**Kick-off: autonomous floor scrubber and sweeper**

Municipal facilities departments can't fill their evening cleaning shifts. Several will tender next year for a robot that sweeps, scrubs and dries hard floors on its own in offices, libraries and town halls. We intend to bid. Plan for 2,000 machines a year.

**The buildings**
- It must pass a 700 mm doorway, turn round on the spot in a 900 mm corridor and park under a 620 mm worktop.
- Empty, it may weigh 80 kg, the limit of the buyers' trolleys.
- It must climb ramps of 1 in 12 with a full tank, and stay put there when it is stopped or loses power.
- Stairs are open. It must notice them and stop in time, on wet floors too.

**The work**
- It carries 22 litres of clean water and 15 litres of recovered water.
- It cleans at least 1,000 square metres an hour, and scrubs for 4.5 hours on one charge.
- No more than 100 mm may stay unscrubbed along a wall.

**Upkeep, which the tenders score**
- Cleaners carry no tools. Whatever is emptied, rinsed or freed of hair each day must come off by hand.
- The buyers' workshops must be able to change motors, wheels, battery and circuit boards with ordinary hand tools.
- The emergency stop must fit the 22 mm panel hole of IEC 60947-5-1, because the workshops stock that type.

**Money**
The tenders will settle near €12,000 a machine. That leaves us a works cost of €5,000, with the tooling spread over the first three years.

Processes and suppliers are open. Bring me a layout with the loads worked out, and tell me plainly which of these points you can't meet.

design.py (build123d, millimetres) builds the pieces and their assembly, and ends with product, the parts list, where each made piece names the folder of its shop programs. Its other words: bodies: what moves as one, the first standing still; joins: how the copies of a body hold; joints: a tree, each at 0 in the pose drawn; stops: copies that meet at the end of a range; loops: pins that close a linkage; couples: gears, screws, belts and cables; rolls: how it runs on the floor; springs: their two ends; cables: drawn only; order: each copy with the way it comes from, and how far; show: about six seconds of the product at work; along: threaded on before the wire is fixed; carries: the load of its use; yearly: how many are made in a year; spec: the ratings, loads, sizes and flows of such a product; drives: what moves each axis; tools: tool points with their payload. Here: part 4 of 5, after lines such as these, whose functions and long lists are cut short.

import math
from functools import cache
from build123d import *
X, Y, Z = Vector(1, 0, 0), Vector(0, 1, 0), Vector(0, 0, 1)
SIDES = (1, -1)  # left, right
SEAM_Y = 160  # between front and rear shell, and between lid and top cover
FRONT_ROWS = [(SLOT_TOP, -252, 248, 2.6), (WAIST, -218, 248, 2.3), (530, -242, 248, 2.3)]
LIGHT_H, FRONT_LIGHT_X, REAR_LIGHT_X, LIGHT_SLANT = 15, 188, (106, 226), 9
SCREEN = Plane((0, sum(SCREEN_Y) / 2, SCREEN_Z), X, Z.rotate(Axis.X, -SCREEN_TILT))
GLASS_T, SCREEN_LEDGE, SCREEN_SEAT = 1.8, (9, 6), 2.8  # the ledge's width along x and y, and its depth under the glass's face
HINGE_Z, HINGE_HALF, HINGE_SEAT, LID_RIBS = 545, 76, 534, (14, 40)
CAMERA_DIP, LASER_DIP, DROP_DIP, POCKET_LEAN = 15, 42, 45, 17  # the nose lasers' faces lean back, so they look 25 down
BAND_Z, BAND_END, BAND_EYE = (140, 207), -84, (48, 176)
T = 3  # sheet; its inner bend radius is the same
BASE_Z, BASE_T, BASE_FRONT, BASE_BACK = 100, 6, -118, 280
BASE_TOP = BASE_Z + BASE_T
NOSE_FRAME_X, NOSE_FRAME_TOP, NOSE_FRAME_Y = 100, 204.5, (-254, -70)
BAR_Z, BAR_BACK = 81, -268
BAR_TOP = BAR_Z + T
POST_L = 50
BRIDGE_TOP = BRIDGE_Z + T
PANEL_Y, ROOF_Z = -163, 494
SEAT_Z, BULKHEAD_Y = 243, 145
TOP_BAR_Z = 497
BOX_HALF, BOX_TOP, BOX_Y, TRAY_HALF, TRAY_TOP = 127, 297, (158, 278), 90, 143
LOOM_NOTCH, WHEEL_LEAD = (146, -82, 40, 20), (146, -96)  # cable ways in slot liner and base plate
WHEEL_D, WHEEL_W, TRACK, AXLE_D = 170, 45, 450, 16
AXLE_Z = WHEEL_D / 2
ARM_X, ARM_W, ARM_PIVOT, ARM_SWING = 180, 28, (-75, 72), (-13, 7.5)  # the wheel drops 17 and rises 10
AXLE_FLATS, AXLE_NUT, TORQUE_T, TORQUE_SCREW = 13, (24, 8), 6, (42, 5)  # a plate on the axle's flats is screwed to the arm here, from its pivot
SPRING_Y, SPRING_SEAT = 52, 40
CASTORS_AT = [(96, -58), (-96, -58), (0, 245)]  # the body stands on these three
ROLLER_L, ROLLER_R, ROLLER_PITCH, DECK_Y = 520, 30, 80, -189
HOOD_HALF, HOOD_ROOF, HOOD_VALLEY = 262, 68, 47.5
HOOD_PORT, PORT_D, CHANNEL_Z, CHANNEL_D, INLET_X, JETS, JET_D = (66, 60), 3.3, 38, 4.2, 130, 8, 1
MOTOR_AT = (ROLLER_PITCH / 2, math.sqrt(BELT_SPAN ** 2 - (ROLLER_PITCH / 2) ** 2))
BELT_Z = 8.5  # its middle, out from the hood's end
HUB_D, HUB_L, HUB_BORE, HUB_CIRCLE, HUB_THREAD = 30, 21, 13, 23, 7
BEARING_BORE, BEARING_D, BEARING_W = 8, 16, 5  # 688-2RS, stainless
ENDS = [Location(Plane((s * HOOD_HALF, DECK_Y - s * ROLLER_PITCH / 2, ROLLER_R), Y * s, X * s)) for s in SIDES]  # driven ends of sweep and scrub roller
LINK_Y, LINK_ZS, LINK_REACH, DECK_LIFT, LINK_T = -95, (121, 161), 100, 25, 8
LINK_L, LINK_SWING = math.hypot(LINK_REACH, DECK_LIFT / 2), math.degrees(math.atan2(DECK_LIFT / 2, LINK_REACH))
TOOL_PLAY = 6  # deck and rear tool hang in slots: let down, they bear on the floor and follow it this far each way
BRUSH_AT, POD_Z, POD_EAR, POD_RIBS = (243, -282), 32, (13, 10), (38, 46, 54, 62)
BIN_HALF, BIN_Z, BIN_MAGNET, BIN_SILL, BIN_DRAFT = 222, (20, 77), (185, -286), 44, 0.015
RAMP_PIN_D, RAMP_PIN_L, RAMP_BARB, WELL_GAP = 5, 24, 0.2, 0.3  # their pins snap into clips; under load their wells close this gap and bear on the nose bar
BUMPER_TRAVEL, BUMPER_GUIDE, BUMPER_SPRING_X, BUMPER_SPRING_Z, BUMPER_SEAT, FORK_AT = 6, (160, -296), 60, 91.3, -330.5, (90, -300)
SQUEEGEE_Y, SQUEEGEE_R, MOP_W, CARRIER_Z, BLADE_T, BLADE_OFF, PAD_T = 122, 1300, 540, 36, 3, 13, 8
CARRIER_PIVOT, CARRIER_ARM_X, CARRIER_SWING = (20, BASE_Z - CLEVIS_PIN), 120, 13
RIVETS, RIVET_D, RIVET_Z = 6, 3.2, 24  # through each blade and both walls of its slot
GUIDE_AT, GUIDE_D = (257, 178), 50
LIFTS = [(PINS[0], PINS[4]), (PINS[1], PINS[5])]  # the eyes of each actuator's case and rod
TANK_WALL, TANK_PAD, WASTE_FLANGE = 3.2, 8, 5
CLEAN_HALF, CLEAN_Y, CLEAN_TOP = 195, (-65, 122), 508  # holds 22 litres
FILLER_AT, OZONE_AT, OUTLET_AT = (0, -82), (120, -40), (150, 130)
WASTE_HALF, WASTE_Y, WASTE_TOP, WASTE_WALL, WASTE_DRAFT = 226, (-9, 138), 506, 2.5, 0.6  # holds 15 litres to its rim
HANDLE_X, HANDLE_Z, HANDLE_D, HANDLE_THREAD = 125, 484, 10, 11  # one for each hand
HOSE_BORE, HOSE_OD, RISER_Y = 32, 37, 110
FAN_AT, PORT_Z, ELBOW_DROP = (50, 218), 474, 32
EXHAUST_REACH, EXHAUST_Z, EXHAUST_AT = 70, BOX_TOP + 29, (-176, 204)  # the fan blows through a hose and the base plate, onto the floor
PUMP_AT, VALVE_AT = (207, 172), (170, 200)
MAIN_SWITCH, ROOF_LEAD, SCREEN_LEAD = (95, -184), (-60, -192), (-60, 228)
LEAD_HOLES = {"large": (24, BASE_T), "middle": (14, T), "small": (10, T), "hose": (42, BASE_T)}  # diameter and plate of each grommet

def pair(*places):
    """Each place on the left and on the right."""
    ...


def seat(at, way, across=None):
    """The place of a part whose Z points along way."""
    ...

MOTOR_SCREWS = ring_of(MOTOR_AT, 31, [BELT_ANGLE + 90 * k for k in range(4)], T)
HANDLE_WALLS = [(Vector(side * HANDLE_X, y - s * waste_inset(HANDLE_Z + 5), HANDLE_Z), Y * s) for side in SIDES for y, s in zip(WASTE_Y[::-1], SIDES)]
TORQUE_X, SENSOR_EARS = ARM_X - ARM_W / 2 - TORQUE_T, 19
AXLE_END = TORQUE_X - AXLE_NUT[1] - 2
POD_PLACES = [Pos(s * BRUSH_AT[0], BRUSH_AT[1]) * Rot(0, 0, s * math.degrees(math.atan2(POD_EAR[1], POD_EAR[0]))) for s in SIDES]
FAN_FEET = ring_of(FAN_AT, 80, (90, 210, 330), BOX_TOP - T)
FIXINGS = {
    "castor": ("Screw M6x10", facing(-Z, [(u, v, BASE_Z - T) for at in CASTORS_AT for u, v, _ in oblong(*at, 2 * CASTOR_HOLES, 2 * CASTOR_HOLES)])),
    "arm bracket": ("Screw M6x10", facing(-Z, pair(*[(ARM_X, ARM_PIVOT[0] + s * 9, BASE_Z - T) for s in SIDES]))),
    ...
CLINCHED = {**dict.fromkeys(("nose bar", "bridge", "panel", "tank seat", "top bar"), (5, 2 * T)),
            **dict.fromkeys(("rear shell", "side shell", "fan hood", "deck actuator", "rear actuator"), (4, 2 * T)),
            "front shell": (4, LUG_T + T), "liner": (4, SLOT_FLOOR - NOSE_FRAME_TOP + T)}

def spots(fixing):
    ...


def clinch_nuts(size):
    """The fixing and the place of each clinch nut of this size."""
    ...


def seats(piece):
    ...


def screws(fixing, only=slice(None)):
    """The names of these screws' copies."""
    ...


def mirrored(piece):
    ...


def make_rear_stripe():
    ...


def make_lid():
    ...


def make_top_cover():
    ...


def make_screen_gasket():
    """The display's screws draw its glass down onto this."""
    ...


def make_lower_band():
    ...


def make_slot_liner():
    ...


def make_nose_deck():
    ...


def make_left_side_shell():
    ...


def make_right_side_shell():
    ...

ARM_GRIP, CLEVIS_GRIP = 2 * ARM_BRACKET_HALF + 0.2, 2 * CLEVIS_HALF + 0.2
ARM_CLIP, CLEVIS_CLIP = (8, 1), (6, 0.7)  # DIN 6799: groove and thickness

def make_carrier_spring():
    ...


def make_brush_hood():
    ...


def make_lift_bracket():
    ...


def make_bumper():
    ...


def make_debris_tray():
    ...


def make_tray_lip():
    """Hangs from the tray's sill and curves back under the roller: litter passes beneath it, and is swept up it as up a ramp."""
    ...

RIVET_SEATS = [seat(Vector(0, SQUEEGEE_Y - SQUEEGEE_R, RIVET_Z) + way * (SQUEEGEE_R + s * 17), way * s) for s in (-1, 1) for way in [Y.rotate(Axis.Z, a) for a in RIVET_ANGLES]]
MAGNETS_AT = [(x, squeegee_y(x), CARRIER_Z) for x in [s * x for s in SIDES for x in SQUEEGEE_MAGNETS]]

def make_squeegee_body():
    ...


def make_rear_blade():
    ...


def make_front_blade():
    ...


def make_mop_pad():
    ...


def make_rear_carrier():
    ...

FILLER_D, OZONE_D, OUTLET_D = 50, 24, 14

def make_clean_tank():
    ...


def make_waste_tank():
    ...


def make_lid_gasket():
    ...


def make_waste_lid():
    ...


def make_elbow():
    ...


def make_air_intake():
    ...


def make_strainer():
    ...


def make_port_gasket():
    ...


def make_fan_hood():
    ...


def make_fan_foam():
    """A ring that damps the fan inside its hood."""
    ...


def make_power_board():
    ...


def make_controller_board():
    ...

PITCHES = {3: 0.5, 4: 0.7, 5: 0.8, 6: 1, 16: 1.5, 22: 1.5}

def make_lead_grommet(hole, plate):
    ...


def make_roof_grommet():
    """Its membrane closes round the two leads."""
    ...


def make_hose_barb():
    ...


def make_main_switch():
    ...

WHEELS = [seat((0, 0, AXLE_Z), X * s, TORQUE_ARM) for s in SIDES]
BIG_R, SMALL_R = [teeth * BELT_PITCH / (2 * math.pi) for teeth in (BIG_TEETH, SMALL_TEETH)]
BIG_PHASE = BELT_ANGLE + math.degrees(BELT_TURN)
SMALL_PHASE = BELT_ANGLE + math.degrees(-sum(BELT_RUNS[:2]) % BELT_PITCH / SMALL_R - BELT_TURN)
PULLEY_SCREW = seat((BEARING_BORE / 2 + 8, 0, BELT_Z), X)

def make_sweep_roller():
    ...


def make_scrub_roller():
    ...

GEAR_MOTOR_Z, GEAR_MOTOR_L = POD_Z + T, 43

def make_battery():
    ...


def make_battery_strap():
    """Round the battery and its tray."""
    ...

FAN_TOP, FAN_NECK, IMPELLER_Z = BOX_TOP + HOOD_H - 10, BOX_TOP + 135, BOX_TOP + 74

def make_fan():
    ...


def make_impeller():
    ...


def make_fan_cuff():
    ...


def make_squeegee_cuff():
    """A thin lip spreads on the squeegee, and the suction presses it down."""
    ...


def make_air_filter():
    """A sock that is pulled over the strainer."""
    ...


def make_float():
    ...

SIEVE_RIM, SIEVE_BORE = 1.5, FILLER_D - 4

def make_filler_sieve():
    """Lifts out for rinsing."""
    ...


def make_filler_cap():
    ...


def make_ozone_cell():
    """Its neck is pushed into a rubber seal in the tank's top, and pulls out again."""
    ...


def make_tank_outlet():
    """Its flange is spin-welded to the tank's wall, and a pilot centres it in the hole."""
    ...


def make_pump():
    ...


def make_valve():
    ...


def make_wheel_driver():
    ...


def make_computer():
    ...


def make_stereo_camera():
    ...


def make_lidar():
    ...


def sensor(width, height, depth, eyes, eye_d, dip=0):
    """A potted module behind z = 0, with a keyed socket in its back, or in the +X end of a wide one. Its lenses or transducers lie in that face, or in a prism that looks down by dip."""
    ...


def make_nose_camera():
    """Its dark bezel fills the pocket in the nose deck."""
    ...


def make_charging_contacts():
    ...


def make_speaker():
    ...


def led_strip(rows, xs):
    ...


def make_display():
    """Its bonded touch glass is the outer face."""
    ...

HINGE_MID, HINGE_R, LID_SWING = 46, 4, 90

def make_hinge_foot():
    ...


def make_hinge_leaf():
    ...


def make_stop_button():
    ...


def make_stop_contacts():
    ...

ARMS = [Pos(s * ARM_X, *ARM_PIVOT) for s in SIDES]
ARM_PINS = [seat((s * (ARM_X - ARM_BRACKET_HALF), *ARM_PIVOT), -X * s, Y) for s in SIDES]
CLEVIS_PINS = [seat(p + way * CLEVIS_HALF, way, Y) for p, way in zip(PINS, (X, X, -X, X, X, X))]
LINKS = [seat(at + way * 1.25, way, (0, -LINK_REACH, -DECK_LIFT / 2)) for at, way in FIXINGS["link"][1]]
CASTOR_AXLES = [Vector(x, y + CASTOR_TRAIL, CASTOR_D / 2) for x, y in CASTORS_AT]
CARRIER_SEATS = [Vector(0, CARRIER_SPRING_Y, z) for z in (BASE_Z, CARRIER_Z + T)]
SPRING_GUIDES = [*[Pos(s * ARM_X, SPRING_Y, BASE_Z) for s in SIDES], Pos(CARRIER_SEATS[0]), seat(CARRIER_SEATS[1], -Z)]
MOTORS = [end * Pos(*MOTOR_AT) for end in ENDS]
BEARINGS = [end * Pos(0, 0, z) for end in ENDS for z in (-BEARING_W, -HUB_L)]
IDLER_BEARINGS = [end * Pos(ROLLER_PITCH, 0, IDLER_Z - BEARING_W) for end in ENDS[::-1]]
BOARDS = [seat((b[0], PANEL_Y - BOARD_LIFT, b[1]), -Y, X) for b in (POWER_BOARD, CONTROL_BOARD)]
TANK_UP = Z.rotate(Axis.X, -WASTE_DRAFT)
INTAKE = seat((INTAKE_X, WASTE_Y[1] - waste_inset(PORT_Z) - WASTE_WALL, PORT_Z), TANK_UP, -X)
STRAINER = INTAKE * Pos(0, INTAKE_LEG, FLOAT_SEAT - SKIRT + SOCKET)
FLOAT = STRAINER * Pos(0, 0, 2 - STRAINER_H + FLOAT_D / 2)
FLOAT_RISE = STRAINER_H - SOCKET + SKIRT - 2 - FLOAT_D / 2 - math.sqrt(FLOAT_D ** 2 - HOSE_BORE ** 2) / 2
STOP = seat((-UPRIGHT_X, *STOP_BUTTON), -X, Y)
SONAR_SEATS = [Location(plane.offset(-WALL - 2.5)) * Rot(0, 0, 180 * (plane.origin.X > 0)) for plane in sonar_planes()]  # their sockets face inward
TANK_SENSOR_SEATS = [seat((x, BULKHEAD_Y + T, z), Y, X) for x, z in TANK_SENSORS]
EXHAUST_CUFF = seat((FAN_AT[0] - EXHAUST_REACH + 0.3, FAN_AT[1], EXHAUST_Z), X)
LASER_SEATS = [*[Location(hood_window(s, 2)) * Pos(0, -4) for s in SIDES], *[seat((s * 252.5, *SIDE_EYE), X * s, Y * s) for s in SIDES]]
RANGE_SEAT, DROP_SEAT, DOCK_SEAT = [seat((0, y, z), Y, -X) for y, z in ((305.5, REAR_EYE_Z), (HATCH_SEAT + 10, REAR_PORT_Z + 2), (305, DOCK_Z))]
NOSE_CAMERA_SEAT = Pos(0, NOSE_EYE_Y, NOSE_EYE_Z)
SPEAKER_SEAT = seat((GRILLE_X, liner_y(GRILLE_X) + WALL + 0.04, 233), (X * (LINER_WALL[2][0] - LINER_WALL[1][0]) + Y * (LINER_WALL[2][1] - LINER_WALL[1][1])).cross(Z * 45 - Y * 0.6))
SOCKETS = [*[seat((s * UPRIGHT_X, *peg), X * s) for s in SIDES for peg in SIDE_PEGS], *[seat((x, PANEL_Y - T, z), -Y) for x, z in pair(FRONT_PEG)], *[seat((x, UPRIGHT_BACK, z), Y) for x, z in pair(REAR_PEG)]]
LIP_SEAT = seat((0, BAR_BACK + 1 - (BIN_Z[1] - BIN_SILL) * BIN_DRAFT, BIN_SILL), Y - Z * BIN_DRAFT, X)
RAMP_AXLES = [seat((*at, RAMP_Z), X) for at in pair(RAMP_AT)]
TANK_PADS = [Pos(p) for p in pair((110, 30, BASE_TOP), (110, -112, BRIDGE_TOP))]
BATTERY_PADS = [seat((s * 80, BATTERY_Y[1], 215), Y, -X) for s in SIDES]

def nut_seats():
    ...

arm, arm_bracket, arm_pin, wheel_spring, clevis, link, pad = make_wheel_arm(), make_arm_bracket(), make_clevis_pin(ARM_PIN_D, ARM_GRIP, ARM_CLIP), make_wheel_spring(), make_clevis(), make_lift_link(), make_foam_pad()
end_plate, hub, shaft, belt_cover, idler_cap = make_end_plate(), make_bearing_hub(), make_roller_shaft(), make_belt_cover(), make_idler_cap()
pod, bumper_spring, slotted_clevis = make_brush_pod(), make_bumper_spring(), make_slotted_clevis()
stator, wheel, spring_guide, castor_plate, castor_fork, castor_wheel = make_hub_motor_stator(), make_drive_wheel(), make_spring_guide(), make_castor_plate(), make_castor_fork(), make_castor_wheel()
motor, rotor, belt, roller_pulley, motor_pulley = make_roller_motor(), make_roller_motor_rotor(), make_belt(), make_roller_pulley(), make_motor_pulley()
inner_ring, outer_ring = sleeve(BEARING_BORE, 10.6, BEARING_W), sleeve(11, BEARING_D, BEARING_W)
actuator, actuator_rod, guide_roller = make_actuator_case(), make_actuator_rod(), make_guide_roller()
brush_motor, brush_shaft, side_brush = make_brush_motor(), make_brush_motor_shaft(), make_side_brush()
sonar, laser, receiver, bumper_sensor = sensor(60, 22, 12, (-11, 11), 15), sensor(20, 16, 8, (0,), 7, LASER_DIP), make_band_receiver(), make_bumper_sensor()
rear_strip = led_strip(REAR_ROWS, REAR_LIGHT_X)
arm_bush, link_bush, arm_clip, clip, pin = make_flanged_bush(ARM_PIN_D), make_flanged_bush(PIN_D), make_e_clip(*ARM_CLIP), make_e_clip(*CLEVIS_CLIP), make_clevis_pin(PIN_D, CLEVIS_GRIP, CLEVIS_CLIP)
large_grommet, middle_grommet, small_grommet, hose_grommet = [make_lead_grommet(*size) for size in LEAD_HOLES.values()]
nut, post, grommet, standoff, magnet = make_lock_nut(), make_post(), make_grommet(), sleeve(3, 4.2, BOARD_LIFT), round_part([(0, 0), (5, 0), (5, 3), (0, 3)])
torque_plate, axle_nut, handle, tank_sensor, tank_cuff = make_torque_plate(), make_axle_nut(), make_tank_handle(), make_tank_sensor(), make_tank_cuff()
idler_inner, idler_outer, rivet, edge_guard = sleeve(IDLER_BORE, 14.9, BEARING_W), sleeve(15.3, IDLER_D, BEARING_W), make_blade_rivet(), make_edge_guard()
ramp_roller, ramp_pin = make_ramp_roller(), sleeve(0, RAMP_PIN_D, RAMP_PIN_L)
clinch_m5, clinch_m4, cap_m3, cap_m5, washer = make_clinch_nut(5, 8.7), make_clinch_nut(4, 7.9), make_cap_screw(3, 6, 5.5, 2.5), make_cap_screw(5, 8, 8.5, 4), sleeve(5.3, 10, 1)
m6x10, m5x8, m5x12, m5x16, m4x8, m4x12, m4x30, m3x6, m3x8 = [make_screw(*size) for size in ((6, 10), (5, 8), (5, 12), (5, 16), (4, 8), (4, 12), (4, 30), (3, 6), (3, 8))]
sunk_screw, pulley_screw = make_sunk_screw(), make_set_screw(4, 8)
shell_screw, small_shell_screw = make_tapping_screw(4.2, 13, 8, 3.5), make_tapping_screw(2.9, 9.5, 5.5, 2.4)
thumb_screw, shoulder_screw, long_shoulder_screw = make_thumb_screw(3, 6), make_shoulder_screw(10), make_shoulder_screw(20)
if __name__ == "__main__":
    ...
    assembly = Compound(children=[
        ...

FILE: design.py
        Pos() * make_rear_stripe(),  # Rear stripe-1
        Pos() * make_lid(),  # Lid-1
        Pos() * make_top_cover(),  # Top cover-1
        Location(SCREEN.offset(-SCREEN_SEAT)) * make_screen_gasket(),  # Screen gasket-1
        Pos() * make_lower_band(),  # Lower band-1
        Pos() * make_slot_liner(),  # Slot liner-1
        Pos() * make_nose_deck(),  # Nose deck-1
        Pos() * make_left_side_shell(),  # Left side shell-1
        Pos() * make_right_side_shell(),  # Right side shell-1
        *[place * grommet for place in SOCKETS],  # Grommet
        *[Pos(p) * large_grommet for p in pair((*WHEEL_LEAD, BASE_TOP))],  # Large grommet
        Pos(*SCREEN_LEAD, TOP_BAR_Z) * middle_grommet,  # Middle grommet-1
        Pos(*ROOF_LEAD, ROOF_Z) * make_roof_grommet(),  # Roof grommet-1
        Pos(*EXHAUST_AT, BASE_TOP) * hose_grommet,  # Hose grommet-1
        *[Pos(0, 0, z) * edge_guard for z in (NOSE_FRAME_TOP, BRIDGE_TOP)],  # Edge guard
        *[Pos(p) * small_grommet for p in pair((*BRUSH_AT, BAR_TOP))],  # Small grommet
        Pos() * make_hinge_foot(),  # Hinge foot-1
        Pos() * make_hinge_leaf(),  # Hinge leaf-1
        *[seat((s * ARM_X, ARM_PIVOT[0], BASE_Z), -Z, X) * arm_bracket for s in SIDES],  # Arm bracket
        *[place * arm for place in ARMS],  # Wheel arm
        *[place * seat(X * s * ARM_W / 2, -X * s) * arm_bush for place in ARMS for s in SIDES],  # Arm bush
        *[place * arm_pin for place in ARM_PINS],  # Arm pin
        *[place * Pos(0, 0, -ARM_GRIP - ARM_CLIP[1]) * arm_clip for place in ARM_PINS],  # Arm clip
        *[Pos(s * ARM_X, SPRING_Y, SPRING_SEAT) * wheel_spring for s in SIDES],  # Wheel spring
        *[place * spring_guide for place in SPRING_GUIDES],  # Spring guide
        *[place * stator for place in WHEELS],  # Hub motor stator
        *[place * wheel for place in WHEELS],  # Drive wheel
        *[place * Pos(0, 0, TORQUE_X) * torque_plate for place in WHEELS],  # Torque plate
        *[place * Pos(0, 0, TORQUE_X - AXLE_NUT[1]) * axle_nut for place in WHEELS],  # Axle nut
        *[Pos(at) * castor_plate for at in CASTORS_AT],  # Castor plate
        *[Pos(at) * castor_fork for at in CASTORS_AT],  # Castor fork
        *[seat(axle, X) * castor_wheel for axle in CASTOR_AXLES],  # Castor wheel
        Pos() * make_brush_hood(),  # Brush hood-1
        Pos() * make_lift_bracket(),  # Lift bracket-1
        Pos(INLET_X, DECK_Y, HOOD_VALLEY) * make_hose_barb(),  # Hose barb-1
        *[end * end_plate for end in ENDS],  # End plate
        *[end * hub for end in ENDS],  # Bearing hub
        *[place * outer_ring for place in BEARINGS],  # Bearing outer ring
        *[place * inner_ring for place in BEARINGS],  # Bearing inner ring
        *[end * shaft for end in ENDS],  # Roller shaft
        *[end * Rot(0, 0, BIG_PHASE) * roller_pulley for end in ENDS],  # Roller pulley
        *[end * Rot(0, 0, BIG_PHASE) * PULLEY_SCREW * pulley_screw for end in ENDS],  # Pulley set screw
        *[place * motor for place in MOTORS],  # Roller motor
        *[place * Rot(0, 0, SMALL_PHASE) * rotor for place in MOTORS],  # Roller motor rotor
        *[place * Rot(0, 0, SMALL_PHASE) * motor_pulley for place in MOTORS],  # Motor pulley
        *[end * belt for end in ENDS],  # Belt
        *[end * belt_cover for end in ENDS],  # Belt cover
        *[end * Pos(ROLLER_PITCH, 0) * idler_cap for end in ENDS],  # Idler cap
        *[place * idler_outer for place in IDLER_BEARINGS],  # Idler outer ring
        *[place * idler_inner for place in IDLER_BEARINGS],  # Idler inner ring
        ENDS[0] * make_sweep_roller(),  # Sweep roller-1
        ENDS[1] * make_scrub_roller(),  # Scrub roller-1
        *[place * link for place in LINKS],  # Lift link
        *[place * Pos(x, 0) * link_bush for place in LINKS for x in (0, LINK_L)],  # Link bush
        *[seat(case, rod - case, X) * actuator for case, rod in LIFTS],  # Actuator
        *[seat(rod, rod - case, X) * actuator_rod for case, rod in LIFTS],  # Actuator rod
        *[place * pin for place in CLEVIS_PINS],  # Clevis pin
        *[place * Pos(0, 0, -CLEVIS_GRIP - CLEVIS_CLIP[1]) * clip for place in CLEVIS_PINS],  # Clevis clip
        Pos() * make_rear_carrier(),  # Rear carrier-1
        *[seat((s * (CARRIER_ARM_X - T), *CARRIER_PIVOT), X * s) * link_bush for s in SIDES],  # Carrier bush
        Pos() * make_squeegee_body(),  # Squeegee body-1
        Pos(CARRIER_SEATS[1]) * make_carrier_spring(),  # Carrier spring-1
        seat((0, SQUEEGEE_Y, CARRIER_Z + T), -Z) * make_squeegee_cuff(),  # Squeegee cuff-1
        *[place * rivet for place in RIVET_SEATS],  # Blade rivet
        Pos() * make_front_blade(),  # Front blade-1
        Pos() * make_rear_blade(),  # Rear blade-1
        Pos() * make_mop_pad(),  # Mop pad-1
        *[place * guide_roller for place in seats("Long shoulder screw")],  # Guide roller
        Pos() * make_bumper(),  # Bumper-1
        *[seat((s * BUMPER_SPRING_X, BUMPER_SEAT, BUMPER_SPRING_Z), Y) * bumper_spring for s in SIDES],  # Bumper spring
        *[Pos(s * FORK_AT[0], FORK_AT[1], BAR_TOP) * bumper_sensor for s in SIDES],  # Bumper sensor
        Pos() * make_debris_tray(),  # Debris tray-1
        LIP_SEAT * make_tray_lip(),  # Tray lip-1
        *[place * ramp_roller for place in RAMP_AXLES],  # Ramp roller
        *[place * Pos(0, 0, -RAMP_PIN_L / 2) * ramp_pin for place in RAMP_AXLES],  # Ramp pin
        *[Pos(x, y, z - 3) * magnet for x, y, z in (*pair((*BIN_MAGNET, BAR_Z)), *MAGNETS_AT)],  # Magnet
        *[place * pod for place in POD_PLACES],  # Brush pod
        *[place * brush_motor for place in POD_PLACES],  # Brush motor
        *[place * brush_shaft for place in POD_PLACES],  # Brush motor shaft
        *[place * side_brush for place in POD_PLACES],  # Side brush
        *[place * pad for place in (*TANK_PADS, *BATTERY_PADS)],  # Foam pad
        Pos() * make_clean_tank(),  # Clean tank-1
        Pos(*FILLER_AT, CLEAN_TOP) * make_filler_sieve(),  # Filler sieve-1
        Pos(*FILLER_AT, CLEAN_TOP + SIEVE_RIM) * make_filler_cap(),  # Filler cap-1
        Pos(*OZONE_AT, CLEAN_TOP) * make_lead_grommet(OZONE_D, TANK_WALL),  # Tank seal-1
        Pos(*OZONE_AT, CLEAN_TOP) * make_ozone_cell(),  # Ozone cell-1
        seat((OUTLET_AT[0], CLEAN_Y[1], OUTLET_AT[1]), Y) * make_tank_outlet(),  # Tank outlet-1
        Pos(*PUMP_AT, BASE_TOP) * make_pump(),  # Pump-1
        Pos(*VALVE_AT, BASE_TOP) * make_valve(),  # Valve-1
        Pos() * make_waste_tank(),  # Waste tank-1
        *[seat((s * HANDLE_X, sum(WASTE_Y) / 2, HANDLE_Z), Y) * handle for s in SIDES],  # Tank handle
        *[seat(at, way) * washer for at, way in HANDLE_WALLS],  # Sealing washer
        Pos() * make_lid_gasket(),  # Lid gasket-1
        Pos() * make_waste_lid(),  # Waste lid-1
        Pos(FAN_AT[0], BULKHEAD_Y + T, PORT_Z) * make_elbow(),  # Elbow-1
        INTAKE * make_air_intake(),  # Air intake-1
        STRAINER * make_strainer(),  # Strainer-1
        STRAINER * make_air_filter(),  # Air filter-1
        FLOAT * make_float(),  # Float-1
        *[place * tank_sensor for place in TANK_SENSOR_SEATS],  # Tank sensor
        seat((FAN_AT[0], BULKHEAD_Y, PORT_Z), -Y) * make_port_gasket(),  # Port gasket-1
        *[place * tank_cuff for place in (Pos(0, RISER_Y, SEAT_Z), EXHAUST_CUFF)],  # Tank cuff
        Pos(FAN_AT) * make_fan(),  # Fan-1
        Pos(FAN_AT) * make_impeller(),  # Impeller-1
        Pos(*FAN_AT, FAN_TOP) * make_fan_foam(),  # Fan foam-1
        Pos() * make_fan_hood(),  # Fan hood-1
        Pos(*FAN_AT, FAN_NECK - 12) * make_fan_cuff(),  # Fan cuff-1
        Pos() * make_battery(),  # Battery-1
        Pos() * make_battery_strap(),  # Battery strap-1
        BOARDS[0] * make_power_board(),  # Power board-1
        BOARDS[1] * make_controller_board(),  # Controller board-1
        *[seat((p.X, PANEL_Y, p.Z), -Y) * standoff for p in spots("boards")],  # Standoff
        Pos() * make_wheel_driver(),  # Wheel driver-1
        Pos() * make_computer(),  # Computer-1
        Pos() * make_display(),  # Display-1
        Pos(*MAIN_SWITCH, ROOF_Z) * make_main_switch(),  # Main switch-1
        STOP * make_stop_button(),  # Emergency stop button-1
        STOP * make_stop_contacts(),  # Emergency stop contacts-1
        DOCK_SEAT * make_charging_contacts(),  # Charging contacts-1
        Pos() * make_lidar(),  # Lidar-1
        Pos() * make_stereo_camera(),  # Stereo camera-1
        NOSE_CAMERA_SEAT * make_nose_camera(),  # Nose camera-1
        *[place * sonar for place in SONAR_SEATS],  # Ultrasonic sensor
        *[place * laser for place in LASER_SEATS],  # Line laser
        *[Pos(s * BAND_EYE[0], 0, BAND_EYE[1]) * receiver for s in SIDES],  # Infrared receiver
        RANGE_SEAT * sensor(66, 14, 12, (-18, 0, 18), 5),  # Rear range sensor-1
        DROP_SEAT * sensor(58, 26, 6, (-8, 8), 7, DROP_DIP),  # Rear drop sensor-1
        SPEAKER_SEAT * make_speaker(),  # Speaker-1
        Pos() * led_strip(FRONT_ROWS, (-FRONT_LIGHT_X, FRONT_LIGHT_X)),  # Front LED strip-1
        Pos() * rear_strip,  # Left LED strip-1
        Pos() * mirrored(rear_strip),  # Right LED strip-1
        *[place * m6x10 for place in seats("Screw M6x10")],  # Screw M6x10
        *[place * m5x8 for place in seats("Screw M5x8")],  # Screw M5x8
        *[place * m5x12 for place in seats("Screw M5x12")],  # Screw M5x12
        *[place * m5x16 for place in seats("Screw M5x16")],  # Screw M5x16
        *[place * cap_m5 for place in seats("Cap screw M5x8")],  # Cap screw M5x8
        *[place * cap_m3 for place in seats("Cap screw M3x6")],  # Cap screw M3x6
        *[place * m4x8 for place in seats("Screw M4x8")],  # Screw M4x8
        *[place * m4x12 for place in seats("Screw M4x12")],  # Screw M4x12
        *[place * m4x30 for place in seats("Screw M4x30")],  # Screw M4x30
        *[place * m3x6 for place in seats("Screw M3x6")],  # Screw M3x6
        *[place * m3x8 for place in seats("Screw M3x8")],  # Screw M3x8
        *[place * sunk_screw for place in seats("Sunk screw M3x8")],  # Sunk screw M3x8
        *[place * shell_screw for place in seats("Shell screw")],  # Shell screw
        *[place * small_shell_screw for place in seats("Small shell screw")],  # Small shell screw
        *[place * thumb_screw for place in seats("Thumb screw M3x6")],  # Thumb screw M3x6
        *[place * shoulder_screw for place in seats("Shoulder screw")],  # Shoulder screw
        *[place * long_shoulder_screw for place in seats("Long shoulder screw")],  # Long shoulder screw
        *[place * nut for place in nut_seats()],  # Lock nut
        *[place * clinch_m5 for _, place in clinch_nuts(5)],  # Clinch nut M5
        *[place * clinch_m4 for _, place in clinch_nuts(4)],  # Clinch nut M4
    ])


# ================================================================ the product

BLACK, GREY, STEEL, COATED = "#1b1b1c plastic", "#8e8e8c paint", "stainless steel", "#2a2b2d paint"
MADE = {
    ("mild steel S235", COATED): ["Base plate", "Nose frame", "Nose bar", "Left upright", "Right upright", "Sensor bridge", "Electronics panel", "Tank seat", "Battery tray", "Battery box", "Top bar",
                                  "Arm bracket", "Lift bracket"],
    ("mild steel S235", "zinc steel"): ["Torque plate"],
    ("stainless steel 304", STEEL): ["Clevis", "Slotted clevis", "Bumper spring", "Tank handle"],
    ("stainless steel 430", STEEL): ["Rear carrier"],
    ("stainless steel 304", COATED): ["End plate"],
    ("stainless steel 303", STEEL): ["Roller shaft"],
    ("spring steel", "zinc steel"): ["Wheel spring", "Carrier spring"],
    ("aluminium A380", "aluminium"): ["Wheel arm"],
    ("aluminium 6063-T6", "#1c1c1e paint"): ["Brush hood"],
    ("aluminium 6061-T6", "aluminium"): ["Bearing hub", "Lift link"],
    ("PC-ABS", BLACK): ["Front shell", "Rear shell", "Battery hatch", "Lower band", "Belt cover", "Squeegee body", "Fan hood", "Debris tray"],
    ("PC-ABS", "#555555 paint"): ["Lid", "Top cover"],
    ("PC-ABS", GREY): ["Nose deck", "Left side shell", "Right side shell"],
    ("ASA", "#f08a3c plastic"): ["Slot liner", "Rear stripe"],
    ("PC", "#cfefff plastic"): ["Front light", "Left rear light", "Right rear light"],
    ("PP", "#333333 plastic"): ["Bumper"],
    ("PP", "#6f7478 plastic"): ["Waste tank", "Waste lid", "Elbow", "Air intake", "Strainer"],
    ("HDPE", "#dfe5e8 plastic"): ["Clean tank"],
    ("PA6-GF30", BLACK): ["Brush pod"],
    ("acetal (POM)", BLACK): ["Idler cap"],
    ("rubber NR", "#3a3a3a rubber"): ["Front blade", "Rear blade", "Tray lip"],
    ("felt", "#2f5560 felt"): ["Mop pad"],
    ("foam", "black foam"): ["Foam pad", "Lid gasket", "Port gasket", "Fan foam", "Screen gasket"],
    ("FR4", "green"): ["Power board", "Controller board"],
}
STANDARD = {
    **{f"Screw {size}": f"ISO7380 {size}" for size in ("M6x10", "M5x8", "M5x12", "M5x16", "M4x8", "M4x12", "M4x30", "M3x6", "M3x8")},
    "Sunk screw M3x8": "ISO10642 M3x8", "Shell screw": "TAPPING 4.2x13", "Small shell screw": "TAPPING 2.9x9.5", "Pulley set screw": "ISO4026 M4x8",
    "Cap screw M3x6": "ISO4762 M3x6", "Cap screw M5x8": "ISO4762 M5x8", "Clinch nut M5": "CLINCH M5", "Clinch nut M4": "CLINCH M4", "Sealing washer": "NYLON M5",
    "Lock nut": "ISO7040 M6", "Axle nut": "ISO4035 M16x1.5", "Arm clip": "DIN6799 8", "Clevis clip": "DIN6799 6", "Standoff": "STANDOFF M3x10", "Magnet": "MAGNET 10x3", "Main switch": "SWITCH rocker",
}
SEALED_BEARINGS = {f"{name} {ring} ring": {"bought": f"BEARING {size}", "material": "stainless steel 420", "finish": STEEL}  # with two lip seals, 2RS
                   for name, size in (("Bearing", 688), ("Idler", 6801)) for ring in ("inner", "outer")}
RAMP_PIN = {"bought": f"ISO2338 {RAMP_PIN_D}x{RAMP_PIN_L}", "material": "stainless steel 303", "finish": STEEL}


def xyz(point):
    return [round(v, 3) for v in Vector(point)]


def thread(d, places, way, depth, male=False):
    return [{"male": male, "d": d, "pitch": PITCHES[d], "from": xyz(p), "to": xyz(Vector(p) + way * depth)} for p in places]


def unit(name, material, finish, grams, threads=(), **more):
    return {"bought": name, "material": material, "finish": finish, "grams": grams, **({"threads": threads} if threads else {}), **more}


def copies(piece, *numbers):
    return [f"{piece}-{n}" for n in numbers]


def one_of(*pieces, n=1):
    return [f"{piece}-{n}" for piece in pieces]


def half_of(fixing, k):
    """The screws of the left (0) or the right (1) side."""
    count = len(FIXINGS[fixing][1]) // 2
    return slice(k * count, (k + 1) * count)


def nuts_of(fixing):
    """The name and the place of each clinch nut of these screws."""
    size = CLINCHED[fixing][0]
    return [(f"Clinch nut M{size}-{k + 1}", place) for k, (name, place) in enumerate(clinch_nuts(size)) if name == fixing]


HUB_MOTOR = "brushless hub motor wheel 170 x 45, 24 V 150 W, 8 N m, with Hall sensors, encoder and spring-applied brake 8 N m, released by 24 V 7 W"
CASTOR = "swivel castor, polyurethane 65 x 28, plate 68 x 68, 70 kg"
ROLLER_MOTOR = "brushless motor 42 x 100, 24 V 100 W, 0.25 N m, 3600 rpm, with driver and Hall encoder"
ACTUATOR = "electric linear actuator 24 V, 300 N, 10 mm/s, stroke 35, self-locking, with end switches and Hall encoder"
GEAR_MOTOR = "gear motor 25 mm, 24 V 5 W, 150 rpm, 0.3 N m, with encoder and suppression capacitors"
FAN = "brushless suction fan motor 24 V 200 W, 18000 rpm, with impeller, driver and Hall encoder"
HINGE = "torque hinge 150, 2.5 N m, stops at 90 degrees"
STOP_UNIT = "emergency stop switch with mushroom head 40, M22, two opening contacts, 24 V 3 A"
BOUGHT = {
    "Hub motor stator": unit(HUB_MOTOR, "steel", "zinc steel", 2450, thread(AXLE_D, [(0, 0, AXLE_END)], Z, TORQUE_X + 2 - AXLE_END, True)),
    "Drive wheel": unit(HUB_MOTOR, "aluminium with a polyurethane tyre", "#222222 rubber", 1700),
    "Spring guide": unit("rubber buffer 20 x 15, stud M6 x 6", "rubber", "black rubber", 9, thread(6, [(0, 0, 0)], Z, 6, True)),
    "Castor plate": unit(CASTOR, "steel", "zinc steel", 170),
    "Castor fork": unit(CASTOR, "steel", "zinc steel", 125),
    "Castor wheel": unit(CASTOR, "PA6 with a polyurethane tread", "#3c3c3c rubber", 110),
    "Guide roller": unit("guide roller 50 x 10, bore 8", "acetal (POM)", "#16323c plastic", 27),
    "Ramp roller": unit("roller 25 x 13, bore 5, 25 kg", "acetal (POM)", BLACK, 8.5),
    "Roller motor": unit(ROLLER_MOTOR, "aluminium", "#1c1c1e paint", 560, thread(3, [(x - MOTOR_AT[0], y - MOTOR_AT[1], 0) for x, y, _ in MOTOR_SCREWS], -Z, 7)),
    "Roller motor rotor": unit(ROLLER_MOTOR, "steel", STEEL, 170),
    "Roller pulley": unit("timing pulley HTD 3M, 42 teeth, 6 mm belt, bore 8", "aluminium", "aluminium", 19, thread(4, [(BIG_R - 2, 0, BELT_Z)], -X, BIG_R - 2 - BEARING_BORE / 2)),
    "Motor pulley": unit("timing pulley HTD 3M, 14 teeth, 6 mm belt, D bore 5", "aluminium", "aluminium", 2),
    "Belt": unit("timing belt HTD 3M, 3 mm pitch, 6 wide, endless, 201 long, 67 teeth", "rubber", "black rubber", 3, flexible=True),
    "Sweep roller": unit("bristle roller 60 x 520, hexagon drive 10", "PP with nylon bristles", "#202020 plastic", 620),
    "Scrub roller": unit("scrubbing roller 60 x 520, hexagon drive 10", "PP with microfibre pile", "#5a6470 felt", 680),
    "Actuator": unit(ACTUATOR, "aluminium", "aluminium", 290),
    "Actuator rod": unit(ACTUATOR, "aluminium", "aluminium", 70),
    "Brush motor": unit(GEAR_MOTOR, "steel", "zinc steel", 95, thread(3, [(0, s * 8.5, GEAR_MOTOR_Z) for s in SIDES], Z, 5)),
    "Brush motor shaft": unit(GEAR_MOTOR, "steel", STEEL, 4),
    "Side brush": unit("side brush 60, push-on bore D 4", "PA6", BLACK, 11),
    "Battery": unit("lithium iron phosphate battery 25.6 V 40 Ah, with protection board, thermistor and 40 A fuse", "aluminium", "#26344a paint", 10500),
    "Battery strap": unit("hook-and-loop strap 20 x 700", "PA6 webbing", "black fabric", 14, flexible=True),
    "Fan": unit(FAN, "aluminium", "aluminium", 880, thread(4, [(x - FAN_AT[0], y - FAN_AT[1], BOX_TOP) for x, y, _ in FAN_FEET], Z, 7)),
    "Impeller": unit(FAN, "aluminium", "aluminium", 190),
    "Fan cuff": unit("rubber sleeve 37 x 34", "rubber EPDM", "black rubber", 15, flexible=True),
    "Tank cuff": unit("hose cuff 32, for a 40 mm hole", "rubber EPDM", "black rubber", 15, flexible=True),
    "Squeegee cuff": unit("hose cuff 32 with a sealing lip, for a 40 mm hole", "rubber EPDM", "black rubber", 12, flexible=True),
    "Blade rivet": unit("push-in plastic rivet 3.2, grip 8", "PA6", BLACK, 0.2),
    "Air filter": unit("washable filter sock 54 x 100, open-cell foam 30 ppi", "foam", "#2f5f9f foam", 5, flexible=True),
    "Tank sensor": unit("capacitive proximity sensor 5 V 0.1 W, with keyed socket", "PC-ABS", BLACK, 14),
    "Float": unit("hollow float ball 34, wall 4", "PP", "white plastic", 10),
    "Filler sieve": unit("push-in filler sieve 50 x 70, mesh 0.3", "PP", "white plastic", 16),
    "Filler cap": unit("vented push-in tank cap 46", "LDPE", "#2f7fc1 plastic", 17),
    "Ozone cell": unit("ozone cell 24 V 3 W with level sensor, push-in 21, 385 long", "stainless steel 316", STEEL, 120),
    "Tank seal": unit("tank grommet, hole 24, bore 20, wall 3", "rubber EPDM", "black rubber", 2, flexible=True),
    "Tank outlet": unit("spin-weld tank fitting, pilot 14, barb 4", "HDPE", "white plastic", 2),
    "Hose barb": unit("hose fitting M5, barb 4", "stainless steel 316", STEEL, 3, thread(5, [(0, 0, 0)], -Z, 4.5, True)),
    "Pump": unit("brushless diaphragm pump 24 V 6 W, 0.3 l/min", "PA6", BLACK, 240),
    "Valve": unit("solenoid water valve 2/2, 24 V 3 W, closed at rest", "acetal (POM)", "white plastic", 95),
    "Wheel driver": unit("dual hub motor driver 24 V, 2 x 15 A, CAN, with two brake outputs and a safe torque off input", "aluminium", "#1c1c1e paint", 380),
    "Computer": unit("navigation computer 12 V 15 W, with inertial sensor, Wi-Fi and 4G", "aluminium", "aluminium", 220),
    "Display": unit("touch screen 10.25 inch with bonded cover glass, 12 V 5 W, with keyed socket", "glass", "#0d1116 plastic", 520, thread(4, [p + Z * T for p in spots("display")], Z, 8)),
    "Emergency stop button": unit(STOP_UNIT, "PA6", "#c8201e plastic", 35, thread(22, [(0, 0, 0)], -Z, 13, True)),
    "Emergency stop contacts": unit(STOP_UNIT, "PA6", BLACK, 35, thread(22, [(0, 0, -T)], -Z, 11)),
    "Charging contacts": unit("charging contact block, 2 poles, 30 V 15 A, with keyed socket", "PC-ABS", BLACK, 30),
    "Lidar": unit("lidar scanner 5 V 2 W, 25 m", "PC", "#0c0c0d plastic", 150, thread(3, [p + Z * T for p in spots("lidar")], Z, 6)),
    "Stereo camera": unit("stereo depth camera 5 V 2.5 W, USB", "aluminium", "#101012 plastic", 110),
    "Nose camera": unit("stereo camera module 5 V 1 W, USB", "PC-ABS", "#101012 plastic", 16),
    "Ultrasonic sensor": unit("ultrasonic range sensor 5 V 0.1 W, with keyed socket", "PC-ABS", "#101012 plastic", 22),
    "Line laser": unit("line laser obstacle and cliff sensor 5 V 0.3 W, with keyed socket", "PC-ABS", "#101012 plastic", 5),
    "Infrared receiver": unit("infrared receiver 5 V 0.05 W", "PC", "#3a3c40 plastic", 4),
    "Rear range sensor": unit("infrared range and docking sensor 5 V 0.3 W, with keyed socket", "PC-ABS", "#101012 plastic", 14),
    "Rear drop sensor": unit("infrared drop sensor 5 V 0.2 W, with keyed socket", "PC-ABS", "#101012 plastic", 11),
    "Bumper sensor": unit("slotted optical sensor 5 V 0.1 W", "PC", BLACK, 2),
    "Speaker": unit("splash-proof loudspeaker 36, 8 ohm, 2 W", "steel", "black paint", 9),
    "Front LED strip": unit("LED strip 24 V 4 W, 420 long, with plug", "FR4", "#dff4ff plastic", 9, flexible=True),
    "Left LED strip": unit("LED strip 24 V 1 W, 110 long, with plug", "FR4", "#dff4ff plastic", 2, flexible=True),
    "Right LED strip": unit("LED strip 24 V 1 W, 110 long, with plug", "FR4", "#dff4ff plastic", 2, flexible=True),
    "Hinge foot": unit(HINGE, "zinc", "black paint", 270, thread(4, [p + Z * T for p in spots("hinge")], Z, 7)),
    "Hinge leaf": unit(HINGE, "steel", "black paint", 115),
    "Grommet": unit("push-in rubber socket for a peg of 8, hole 12, panel 3", "rubber", "black rubber", 1, flexible=True),
    **{f"{size.title()} grommet": unit(f"open cable grommet, hole {hole}, panel {plate}", "rubber", "black rubber", round(hole / 12, 1), flexible=True) for size, (hole, plate) in LEAD_HOLES.items()},
    "Roof grommet": unit("membrane cable grommet, hole 14, panel 3", "rubber", "black rubber", 1.4, flexible=True),
    "Edge guard": unit("oval grommet for an opening 68 x 19, panel 3", "rubber", "black rubber", 3, flexible=True),
    "Post": unit("hexagon standoff M5 x 50, female-female, 8 across flats", "steel", "zinc steel", 19, thread(5, [(0, 0, 0)], Z, 10) + thread(5, [(0, 0, POST_L)], -Z, 10)),
    "Arm bush": unit("flanged polymer bush 10 x 12 x 9.5", "acetal (POM)", "#d8c36a plastic", 0.6),
    "Link bush": unit("flanged polymer bush 8 x 10 x 9.5", "acetal (POM)", "#d8c36a plastic", 0.5),

    "Carrier bush": unit("flanged polymer bush 8 x 10 x 9.5", "acetal (POM)", "#d8c36a plastic", 0.5),
    "Arm pin": unit("grooved clevis pin 10 x 39", STEEL, STEEL, 26),
    "Clevis pin": unit("grooved clevis pin 8 x 33", STEEL, STEEL, 14),
    "Thumb screw M3x6": unit("knurled thumb screw M3 x 6, low, head 12 x 2.5", "stainless steel 303", STEEL, 2.5, thread(3, [(0, 0, 0)], -Z, 6, True)),
    **{name: unit(f"shoulder screw 8 x {length}, M6, ISO 7379", STEEL, STEEL, grams, thread(6, [(0, 0, -2.6)], -Z, 8.4, True))
       for name, length, grams in (("Shoulder screw", 10, 11), ("Long shoulder screw", 20, 15))},
}

HANDS, ROLLERS, CASTORS = ("left", "right"), ("sweep", "scrub"), ("left", "right", "rear")
LINK_NAMES = [f"{level} {hand} link" for hand in HANDS for level in ("lower", "upper")]
SQUEEGEE_HOLD, BLADE_RIVETS = copies("Magnet", 3, 4, 5, 6), copies("Blade rivet", *range(1, 2 * RIVETS + 1))
bodies = {
    "frame": ["Base plate-1"],
    "deck": [*one_of("Brush hood", "Lift bracket", "Hose barb", "Slotted clevis"), *one_of("Clevis pin", "Clevis clip", n=5), *copies("Bearing outer ring", 1, 2, 3, 4), *copies("Lock nut", 5, 6, 7, 8),
             *[c for n in (1, 2) for c in one_of("End plate", "Bearing hub", "Roller motor", "Belt", "Belt cover", "Idler cap", "Idler inner ring", n=n)], *screws("deck rod"),
             *[c for fixing in ("channel plug", "end plate", "lift bracket", "belt cover", "hub", "roller motor", "idler cap", "deck link") for c in screws(fixing)]],
    "carrier": [*one_of("Rear carrier", "Squeegee body", "Front blade", "Rear blade", "Mop pad", "Squeegee cuff"), "Slotted clevis-2", *one_of("Clevis pin", "Clevis clip", n=6), *copies("Carrier bush", 1, 2),
                "Spring guide-4", *SQUEEGEE_HOLD, *BLADE_RIVETS, *copies("Lock nut", 11, 12), *screws("rear rod"), *screws("squeegee"), *screws("guide roller")],
    **{name: [f"Lift link-{k + 1}", *copies("Link bush", 2 * k + 1, 2 * k + 2)] for k, name in enumerate(LINK_NAMES)},
    "deck actuator": ["Actuator-1"], "deck rod": ["Actuator rod-1"], "rear actuator": ["Actuator-2"], "rear rod": ["Actuator rod-2"],
    "bumper": ["Bumper-1"], "lid": ["Lid-1", "Hinge leaf-1", *screws("lid")], "float": ["Float-1"], "impeller": ["Impeller-1"],
}
joints, drives, couples, stops, springs, joins = [], [], [], [], [], []


def joint(name, on, at, axis, kind="hinge", moves=None, **more):
    joints.append({"name": name, "type": kind, "on": on, "moves": moves or name, "at": xyz(at), "axis": xyz(Vector(axis).normalized()), **more})


def drive(name, by, rated, peak, speed, **more):
    drives.append({"joint": name, "by": by, "rated": rated, "peak": peak, "speed": speed, **more})


for k, (castor, at) in enumerate(zip(CASTORS, CASTORS_AT)):
    bodies.update({f"{castor} castor": [f"Castor fork-{k + 1}"], f"{castor} castor wheel": [f"Castor wheel-{k + 1}"]})
    joint(f"{castor} castor", "frame", (*at, BASE_Z - 8), Z)
    joint(f"{castor} castor wheel", f"{castor} castor", CASTOR_AXLES[k], X)

for k, (s, hand, roller) in enumerate(zip(SIDES, HANDS, ROLLERS)):
    n, pairs = k + 1, (2 * k + 1, 2 * k + 2)
    bodies.update({
        f"{hand} arm": [*one_of("Wheel arm", "Hub motor stator", "Torque plate", "Axle nut", n=n), *copies("Arm bush", *pairs), screws("torque plate")[k]],
        f"{hand} wheel": [f"Drive wheel-{n}"], f"{hand} guide roller": [f"Guide roller-{n}"], f"{hand} ramp roller": [f"Ramp roller-{n}"],
        f"{roller} roller": [f"{roller.title()} roller-1", *one_of("Roller shaft", "Roller pulley", "Pulley set screw", "Idler outer ring", n=n), *copies("Bearing inner ring", *pairs)],
        f"{roller} rotor": one_of("Roller motor rotor", "Motor pulley", n=n), f"{hand} side brush": one_of("Brush motor shaft", "Side brush", n=n)})
    joint(f"{hand} arm", "frame", ARMS[k].position, X, range=list(ARM_SWING))
    stops += [{"joint": f"{hand} arm", "at": end, "between": one_of("Wheel arm", "Arm bracket", n=n)} for end in ARM_SWING]
    springs.append({"copy": f"Wheel spring-{n}", "from": ["frame", [s * ARM_X, SPRING_Y, BASE_Z]], "to": [f"{hand} arm", [s * ARM_X, SPRING_Y, SPRING_SEAT]]})
    springs.append({"copy": f"Bumper spring-{n}", "from": ["frame", [s * BUMPER_SPRING_X, BAR_BACK - T, BUMPER_SPRING_Z]], "to": ["bumper", [s * BUMPER_SPRING_X, BUMPER_SEAT, BUMPER_SPRING_Z]]})
    joint(f"{hand} wheel", f"{hand} arm", (s * TRACK / 2, 0, AXLE_Z), X)
    drive(f"{hand} wheel", one_of("Hub motor stator", "Drive wheel", n=n), 8, 15, 660, brake=True)
    joint(f"{hand} ramp roller", "frame", RAMP_AXLES[k].position, X)
    joint(f"{hand} side brush", "frame", (s * BRUSH_AT[0], BRUSH_AT[1], GEAR_MOTOR_Z), Z * -s)
    drive(f"{hand} side brush", one_of("Brush motor", "Brush motor shaft", n=n), 0.3, 0.8, 900)

LINK_RANGE = [round(LINK_SWING - math.degrees(math.asin((DECK_LIFT / 2 + TOOL_PLAY) / LINK_L)), 2), round(2 * LINK_SWING, 2)]
CARRIER_RANGE = [round(-math.degrees(TOOL_PLAY / (SQUEEGEE_Y - CARRIER_PIVOT[0])), 1), CARRIER_SWING]
for name, pivot in zip(LINK_NAMES, LINKS):
    joint(name, "frame", (pivot * Pos(0, 0, LINK_T / 2)).position, -X, range=LINK_RANGE)
DECK_PINS = [(pivot * Pos(LINK_L, 0, LINK_T / 2)).position for pivot in LINKS]
joint("deck", LINK_NAMES[0], DECK_PINS[0], X, range=LINK_RANGE)
joint("carrier", "frame", (0, *CARRIER_PIVOT), X, range=CARRIER_RANGE)
springs.append({"copy": "Carrier spring-1", "from": ["frame", xyz(CARRIER_SEATS[0])], "to": ["carrier", xyz(CARRIER_SEATS[1])]})
LINK_ARM, CARRIER_ARM = Vector(0, -LINK_REACH, -DECK_LIFT / 2), LIFTS[1][1] - Vector(0, *CARRIER_PIVOT)
SHIFTS = [[LINK_ARM.rotate(Axis.X, -angle) - LINK_ARM for angle in LINK_RANGE], [CARRIER_ARM.rotate(Axis.X, angle) - CARRIER_ARM for angle in CARRIER_RANGE]]
STROKES = [[round((rod - case).length - (rod + shift - case).length, 2) for shift in ends] for (case, rod), ends in zip(LIFTS, SHIFTS)]
loops = [{"between": [name, "deck"], "at": xyz(at), "axis": [1, 0, 0]} for name, at in zip(LINK_NAMES[1:], DECK_PINS[1:])]
for k, (name, lifted, (case, rod)) in enumerate(zip(("deck", "rear"), ("deck", "carrier"), LIFTS)):
    joint(f"{name} actuator", "frame", case, X)
    joint(f"{name} lift", f"{name} actuator", (case + rod) / 2, case - rod, "slide", f"{name} rod", range=STROKES[k])
    loops.append({"between": [f"{name} rod", lifted], "at": xyz(rod), "axis": [1, 0, 0]})
    drive(f"{name} lift", one_of("Actuator", "Actuator rod", n=k + 1), 300, 450, 10, brake=True)

for k, (s, hand, roller) in enumerate(zip(SIDES, HANDS, ROLLERS)):
    n = k + 1
    joint(f"{roller} roller", "deck", (ENDS[k] * Pos(0, 0, -HUB_L / 2)).position, -X)
    joint(f"{roller} rotor", "deck", MOTORS[k].position, -X)
    couples.append({"follows": f"{roller} rotor", "drive": f"{roller} roller", "between": one_of("Motor pulley", "Roller pulley", n=n), "belt": f"Belt-{n}"})
    drive(f"{roller} roller", one_of("Roller motor", "Roller motor rotor", n=n), 0.7, 1.4, 7200)
    joint(f"{hand} guide roller", "carrier", (s * GUIDE_AT[0], GUIDE_AT[1], CARRIER_Z - 10), Z)

joint("bumper", "frame", (0, BUMPER_GUIDE[1], BAR_TOP + 5), Y, "slide", range=[0, BUMPER_TRAVEL])
joint("lid", "frame", (0, SEAM_Y, HINGE_Z), -X, range=[0, LID_SWING], holds_by=one_of("Hinge foot", "Hinge leaf"))
joint("float", "frame", FLOAT.position, TANK_UP, "slide", range=[0, round(FLOAT_RISE, 1)], holds_by="load")
joint("suction fan", "frame", (*FAN_AT, IMPELLER_Z), Z, moves="impeller")
drive("suction fan", one_of("Fan", "Impeller"), 0.09, 0.15, 108000)
stops += [{"joint": "lid", "at": LID_SWING, "between": one_of("Hinge leaf", "Hinge foot")},
          *[{"joint": "bumper", "at": end, "between": ["Bumper-1", screws("bumper")[0]]} for end in (0, BUMPER_TRAVEL)]]


def join(how, parts, hosts):
    """Each part to its host, or all to one."""
    joins.extend([part, hosts if isinstance(hosts, str) else hosts[k * len(hosts) // len(parts)], how] for k, part in enumerate(parts))


SIDE_SHELLS = one_of("Left side shell", "Right side shell")
join("press", copies("Arm bush", 1, 2, 3, 4), copies("Wheel arm", 1, 2))
join("press", copies("Link bush", *range(1, 9)), copies("Lift link", 1, 2, 3, 4))
join("press", copies("Carrier bush", 1, 2), "Rear carrier-1")
join("press", copies("Bearing outer ring", 1, 2, 3, 4), copies("Bearing hub", 1, 2))
join("press", copies("Bearing inner ring", 1, 2, 3, 4), copies("Roller shaft", 1, 2))
join("glue", copies("Motor pulley", 1, 2), copies("Roller motor rotor", 1, 2))
join("press", copies("Side brush", 1, 2), copies("Brush motor shaft", 1, 2))
join("press", copies("Standoff", *range(1, 9)), "Electronics panel-1")
join("press", copies("Idler outer ring", 1, 2), one_of("Sweep roller", "Scrub roller"))
join("glue", SQUEEGEE_HOLD, "Squeegee body-1")
join("magnet", SQUEEGEE_HOLD, "Rear carrier-1")
join("glue", [*copies("Magnet", 1, 2), "Tray lip-1"], "Debris tray-1")
join("snap", copies("Ramp pin", 1, 2), "Debris tray-1")
join("snap", one_of("Filler sieve", "Tank seal"), "Clean tank-1")
join("weld", ["Tank outlet-1"], "Clean tank-1")
join("press", one_of("Filler cap", "Air filter", "Ozone cell"), one_of("Filler sieve", "Strainer", "Tank seal"))
join("snap", ["Strainer-1"], "Air intake-1")
join("press", ["Fan-1", "Elbow-1"], "Fan cuff-1")
join("press", copies("Grommet", *range(1, 7)), SIDE_SHELLS)
join("press", copies("Grommet", 7, 8, 9, 10), one_of("Front shell", "Rear shell"))
UPRIGHTS = one_of("Left upright", "Right upright")
for host, fixings in (("Nose frame-1", ("nose bar", "liner", "deck actuator")), ("Sensor bridge-1", ("bridge",)), ("Electronics panel-1", ("panel", "front shell")),
                      ("Tank seat-1", ("tank seat", "rear actuator")), ("Top bar-1", ("top bar",)), ("Battery box-1", ("fan hood",)), (UPRIGHTS, ("rear shell", "side shell"))):
    for fixing in fixings:
        join("press", [name for name, _ in nuts_of(fixing)], host)
join("snap", BLADE_RIVETS, "Squeegee body-1")
join("snap", copies("Grommet", *range(1, 7)), UPRIGHTS)
join("snap", copies("Grommet", 7, 8), "Electronics panel-1")
join("snap", copies("Grommet", 9, 10), UPRIGHTS)
join("tie", ["Battery strap-1"] * 2, one_of("Battery", "Battery tray"))
join("snap", copies("Arm clip", 1, 2), copies("Arm pin", 1, 2))
join("snap", [*copies("Large grommet", 1, 2), *copies("Small grommet", 1, 2)], one_of("Base plate", "Nose bar"))
join("snap", one_of("Roof grommet", "Middle grommet", "Hose grommet"), one_of("Electronics panel", "Top bar", "Base plate"))
join("snap", copies("Edge guard", 1, 2), one_of("Nose frame", "Sensor bridge"))
join("snap", ["Main switch-1"], "Electronics panel-1")
join("snap", [*copies("Tank cuff", 1, 2), "Squeegee cuff-1"], one_of("Tank seat", "Fan hood", "Rear carrier"))
join("weld", ["Air intake-1"], "Waste tank-1")
join("magnet", copies("Magnet", 1, 2), "Nose bar-1")
join("glue", ["Front light-1", *copies("Ultrasonic sensor", 1, 2, 3, 4)], "Front shell-1")
join("glue", one_of("Left rear light", "Right rear light", "Rear stripe", "Rear range sensor", "Charging contacts"), "Rear shell-1")
join("glue", one_of("Front LED strip", "Left LED strip", "Right LED strip"), one_of("Front light", "Left rear light", "Right rear light"))
join("glue", ["Nose camera-1", *copies("Line laser", 1, 2)], "Nose deck-1")
join("glue", copies("Line laser", 3, 4), SIDE_SHELLS)
join("glue", copies("Infrared receiver", 1, 2), "Lower band-1")
join("glue", one_of("Rear drop sensor", "Speaker", "Screen gasket", "Port gasket", "Fan foam"), one_of("Battery hatch", "Slot liner", "Top cover", "Tank seat", "Fan"))
join("press", ["Lid gasket-1"], "Waste lid-1")
join("glue", ["Mop pad-1"], "Squeegee body-1")  # it clings to hook tape and peels off by hand
join("glue", copies("Foam pad", *range(1, 7)), ["Base plate-1", "Sensor bridge-1"] * 2 + ["Battery-1"] * 2)
join("rests", ["Clean tank-1"] * 4, copies("Foam pad", 1, 2, 3, 4))
join("rests", one_of("Waste tank", "Lid gasket"), one_of("Tank seat", "Waste tank"))


def put(names, way=None, travel=60, **more):
    return {"put": [names] if isinstance(names, str) else names, **({"from": xyz(way), "travel": travel} if way else {}), **more}


def along(names, *moves):
    return put(names, path=[xyz(move) for move in moves])


def screwed(fixing, only=slice(None), travel=40):
    """One step for each way that these screws face."""
    ways = {}
    for name, (_, way) in zip(screws(fixing, only), FIXINGS[fixing][1][only]):
        ways.setdefault(tuple(xyz(way)), []).append(name)
    return [put(names, Vector(way), travel) for way, names in ways.items()]


def group(name, first, *steps):
    return {"group": name, "steps": [put(first), *steps]}


def clinched(fixing, clear, only=slice(None)):
    """Clinch nuts go in first; clear is their way out from between the flanges."""
    return [along(name, place.z_axis.direction * 10, clear) for name, place in nuts_of(fixing)[only]]


def upright(k):
    return [group(f"{HANDS[k]} upright", UPRIGHTS[k], *[step for fixing in ("rear shell", "side shell") for step in clinched(fixing, Z * 200, slice(k, k + 1))], put(f"Grommet-{9 + k}", Y, 20)),
            put(f"@{HANDS[k]} upright", Z, 200)]


def pinned(n):
    return [put(f"Clevis pin-{n}", CLEVIS_PINS[n - 1].z_axis.direction, 36), put(f"Clevis clip-{n}", -Y, 20)]


def inside(name, place, travel=30):
    """Stuck on from behind."""
    return put(name, -place.z_axis.direction, travel)


def drive_end(k):
    n, out, half = k + 1, X * SIDES[k], lambda fixing: screwed(fixing, half_of(fixing, k))
    toward = (ENDS[k].position - MOTORS[k].position).normalized()
    outboard, inboard = [one_of("Bearing outer ring", "Bearing inner ring", n=2 * k + j) for j in (1, 2)]  # each is pressed by the ring that is tight, never through its balls
    return [group(f"belt {n}", f"Belt-{n}", along(f"Motor pulley-{n}", toward * 45, out * 20)),
            group(f"shaft {n}", f"Roller shaft-{n}", put(inboard, out, 40)),
            group(f"drive end {n}", f"Bearing hub-{n}", put(f"@shaft {n}", -out), put(outboard, out, 20),
                  put(f"End plate-{n}", out), *half("hub"), put(f"Roller pulley-{n}", out, 30),
                  put(f"Pulley set screw-{n}", (ENDS[k] * Rot(0, 0, BIG_PHASE)).x_axis.direction), put(one_of("Roller motor", "Roller motor rotor", n=n), -out), *half("roller motor"),
                  put(f"@belt {n}", out, 30))]


def wheel_unit(k):
    n, out = k + 1, X * SIDES[k]
    return [group(f"wheel unit {n}", f"Wheel arm-{n}", *[put(f"Arm bush-{2 * k + j}", X * s, 20) for j, s in zip((1, 2), SIDES)],
                  put(one_of("Hub motor stator", "Drive wheel", n=n), out, 70), put(f"Torque plate-{n}", -out, 30), *screwed("torque plate", half_of("torque plate", k)), put(f"Axle nut-{n}", -out, 30)),
            put(f"@wheel unit {n}", -Z, 180), put(f"Arm pin-{n}", -out, 45), put(f"Arm clip-{n}", -Y, 50)]


def brush_roller(k):
    n, out = k + 1, X * SIDES[k]
    return [group(f"roller {n}", f"{ROLLERS[k].title()} roller-1", put(one_of("Idler outer ring", "Idler inner ring", n=n), -out, 20)), put(f"@roller {n}", -out, 540)]


def lift_link(k):
    out = FIXINGS["link"][1][k][1]
    return [group(f"link {k + 1}", f"Lift link-{k + 1}", put(copies("Link bush", 2 * k + 1, 2 * k + 2), -out, 20)), put(f"@link {k + 1}", out, 180)]


def each_side(steps):
    return [step for k in (0, 1) for step in steps(k)]


NUTS = [(f"Lock nut-{k + 1}", place.z_axis.direction) for k, place in enumerate(nut_seats())]
order = [
    put("Base plate-1"), put([*copies("Large grommet", 1, 2), "Hose grommet-1"], Z, 20),
    put(copies("Arm bracket", 1, 2), -Z), *screwed("arm bracket"), put(copies("Spring guide", 1, 2, 3), -Z), put(copies("Wheel spring", 1, 2), -Z), *each_side(wheel_unit),
    *[put(one_of("Castor plate", "Castor fork", "Castor wheel", n=n), -Z, 110) for n in (1, 2, 3)], *screwed("castor", travel=100),
    put(copies("Clevis", 3, 4), -Z, 40), *screwed("carrier pivot"),
    group("nose frame", "Nose frame-1", *clinched("nose bar", -Z * 80), *clinched("liner", -Y * 80), *clinched("deck actuator", Z * 20), put("Edge guard-1", Z, 20),
          put("Clevis-1", -Z, 40), *screwed("deck actuator"), put(copies("Post", 1, 2), Z), *screwed("post foot"), put("Lidar-1", Z), *screwed("lidar"),
          put(one_of("Actuator", "Actuator rod"), LIFTS[0][1] - LIFTS[0][0]), *pinned(1)),
    put("@nose frame", Z, 200), *screwed("nose frame", travel=120),
    *each_side(drive_end),
    group("deck", "Brush hood-1", *each_side(lambda k: [put(f"@drive end {k + 1}", X * SIDES[k], 110)]), *screwed("end plate"), *screwed("channel plug"),
          *each_side(lambda k: [put(f"Belt cover-{k + 1}", X * SIDES[k], 30), *brush_roller(k)]), *screwed("belt cover"),
          *each_side(lambda k: [put(f"Idler cap-{k + 1}", X * SIDES[k], 30)]), *screwed("idler cap"),
          put("Hose barb-1", Z), put("Lift bracket-1", Z), *screwed("lift bracket"), put("Slotted clevis-1", Z, 40), *screwed("deck rod")),
    put("@deck", -Z, 180), *[step for k in range(4) for step in lift_link(k)], *screwed("link"), *screwed("deck link"), *[along(name, way * 50, -Y * 200) for name, way in NUTS[:8]], *pinned(5),
    group("squeegee", "Squeegee body-1", put(SQUEEGEE_HOLD, Z, 20), put(one_of("Front blade", "Rear blade"), -Z, 40),
          *[put(name, place.z_axis.direction, 30) for name, place in zip(BLADE_RIVETS, RIVET_SEATS)], put("Mop pad-1", -Z, 20)),
    group("carrier", "Rear carrier-1", *each_side(lambda k: [put(f"Carrier bush-{k + 1}", -X * SIDES[k], 20)]), put("Slotted clevis-2", Z, 40), *screwed("rear rod"), put(copies("Guide roller", 1, 2), -Z), *screwed("guide roller"),
          *[put(*nut, 20) for nut in NUTS[10:]], put("Spring guide-4", Z), put("Squeegee cuff-1", Z, 20), *screwed("squeegee"), put("@squeegee", -Z)),
    put("Carrier spring-1", -Z, 110), put("@carrier", -Z, 110), *pinned(3), *pinned(4),
    *each_side(lambda k: [group(f"pod {k + 1}", f"Brush pod-{k + 1}", put(one_of("Brush motor", "Brush motor shaft", n=k + 1), Z, 80), *screwed("brush motor", half_of("brush motor", k)))]),
    group("nose bar", "Nose bar-1", put(copies("Small grommet", 1, 2), Z, 20), put("@pod 1", -Z), put("@pod 2", -Z), *screwed("pod"), put(copies("Bumper sensor", 1, 2), Z), *screwed("fork"), *screwed("tray stop"),
          put("Bumper-1", Z), *screwed("bumper"), *[put(*nut, 20) for nut in NUTS[8:10]], put(copies("Bumper spring", 1, 2), Z), *screwed("spring guide")),
    put("@nose bar", -Y, 160), *screwed("nose bar", travel=80),
    group("band", "Lower band-1", put(copies("Infrared receiver", 1, 2), -Y, 30)), put("@band", Z, 130),
    group("liner", "Slot liner-1", inside("Speaker-1", SPEAKER_SEAT)), put("@liner", Z), *screwed("liner"),
    *each_side(upright), *screwed("upright"),
    group("bridge", "Sensor bridge-1", *clinched("bridge", -Z * 60), put("Edge guard-2", Z, 20)),
    group("electronics", "Electronics panel-1", *clinched("panel", -Y * 80), *clinched("front shell", -Y * 80), put(copies("Standoff", *range(1, 9)), Y, 20),
          put(one_of("Main switch", "Roof grommet"), Z, 30), put(copies("Grommet", 7, 8), -Y, 90), put("@bridge", -Z), *screwed("panel"),
          put(one_of("Wheel driver", "Computer", "Stereo camera", "Power board", "Controller board"), -Y, 90), *screwed("modules"), *screwed("boards")),
    put("@electronics", Z, 280), *screwed("bridge"), *screwed("post head"),
    *each_side(lambda k: [put(copies("Grommet", 3 * k + 1, 3 * k + 2, 3 * k + 3), X * SIDES[k], 30)]),
    group("nose deck", "Nose deck-1", put("Nose camera-1", Z, 30), *each_side(lambda k: [inside(f"Line laser-{k + 1}", LASER_SEATS[k])])),
    along("@nose deck", -Y * 9, Z * 20, -Y * 230), *screwed("nose deck", travel=90),
    put(copies("Foam pad", 1, 2, 3, 4), Z, 420), put(one_of("Pump", "Valve"), Z, 420), *screwed("pump"), put("Battery tray-1", Z, 420), *screwed("battery tray"),
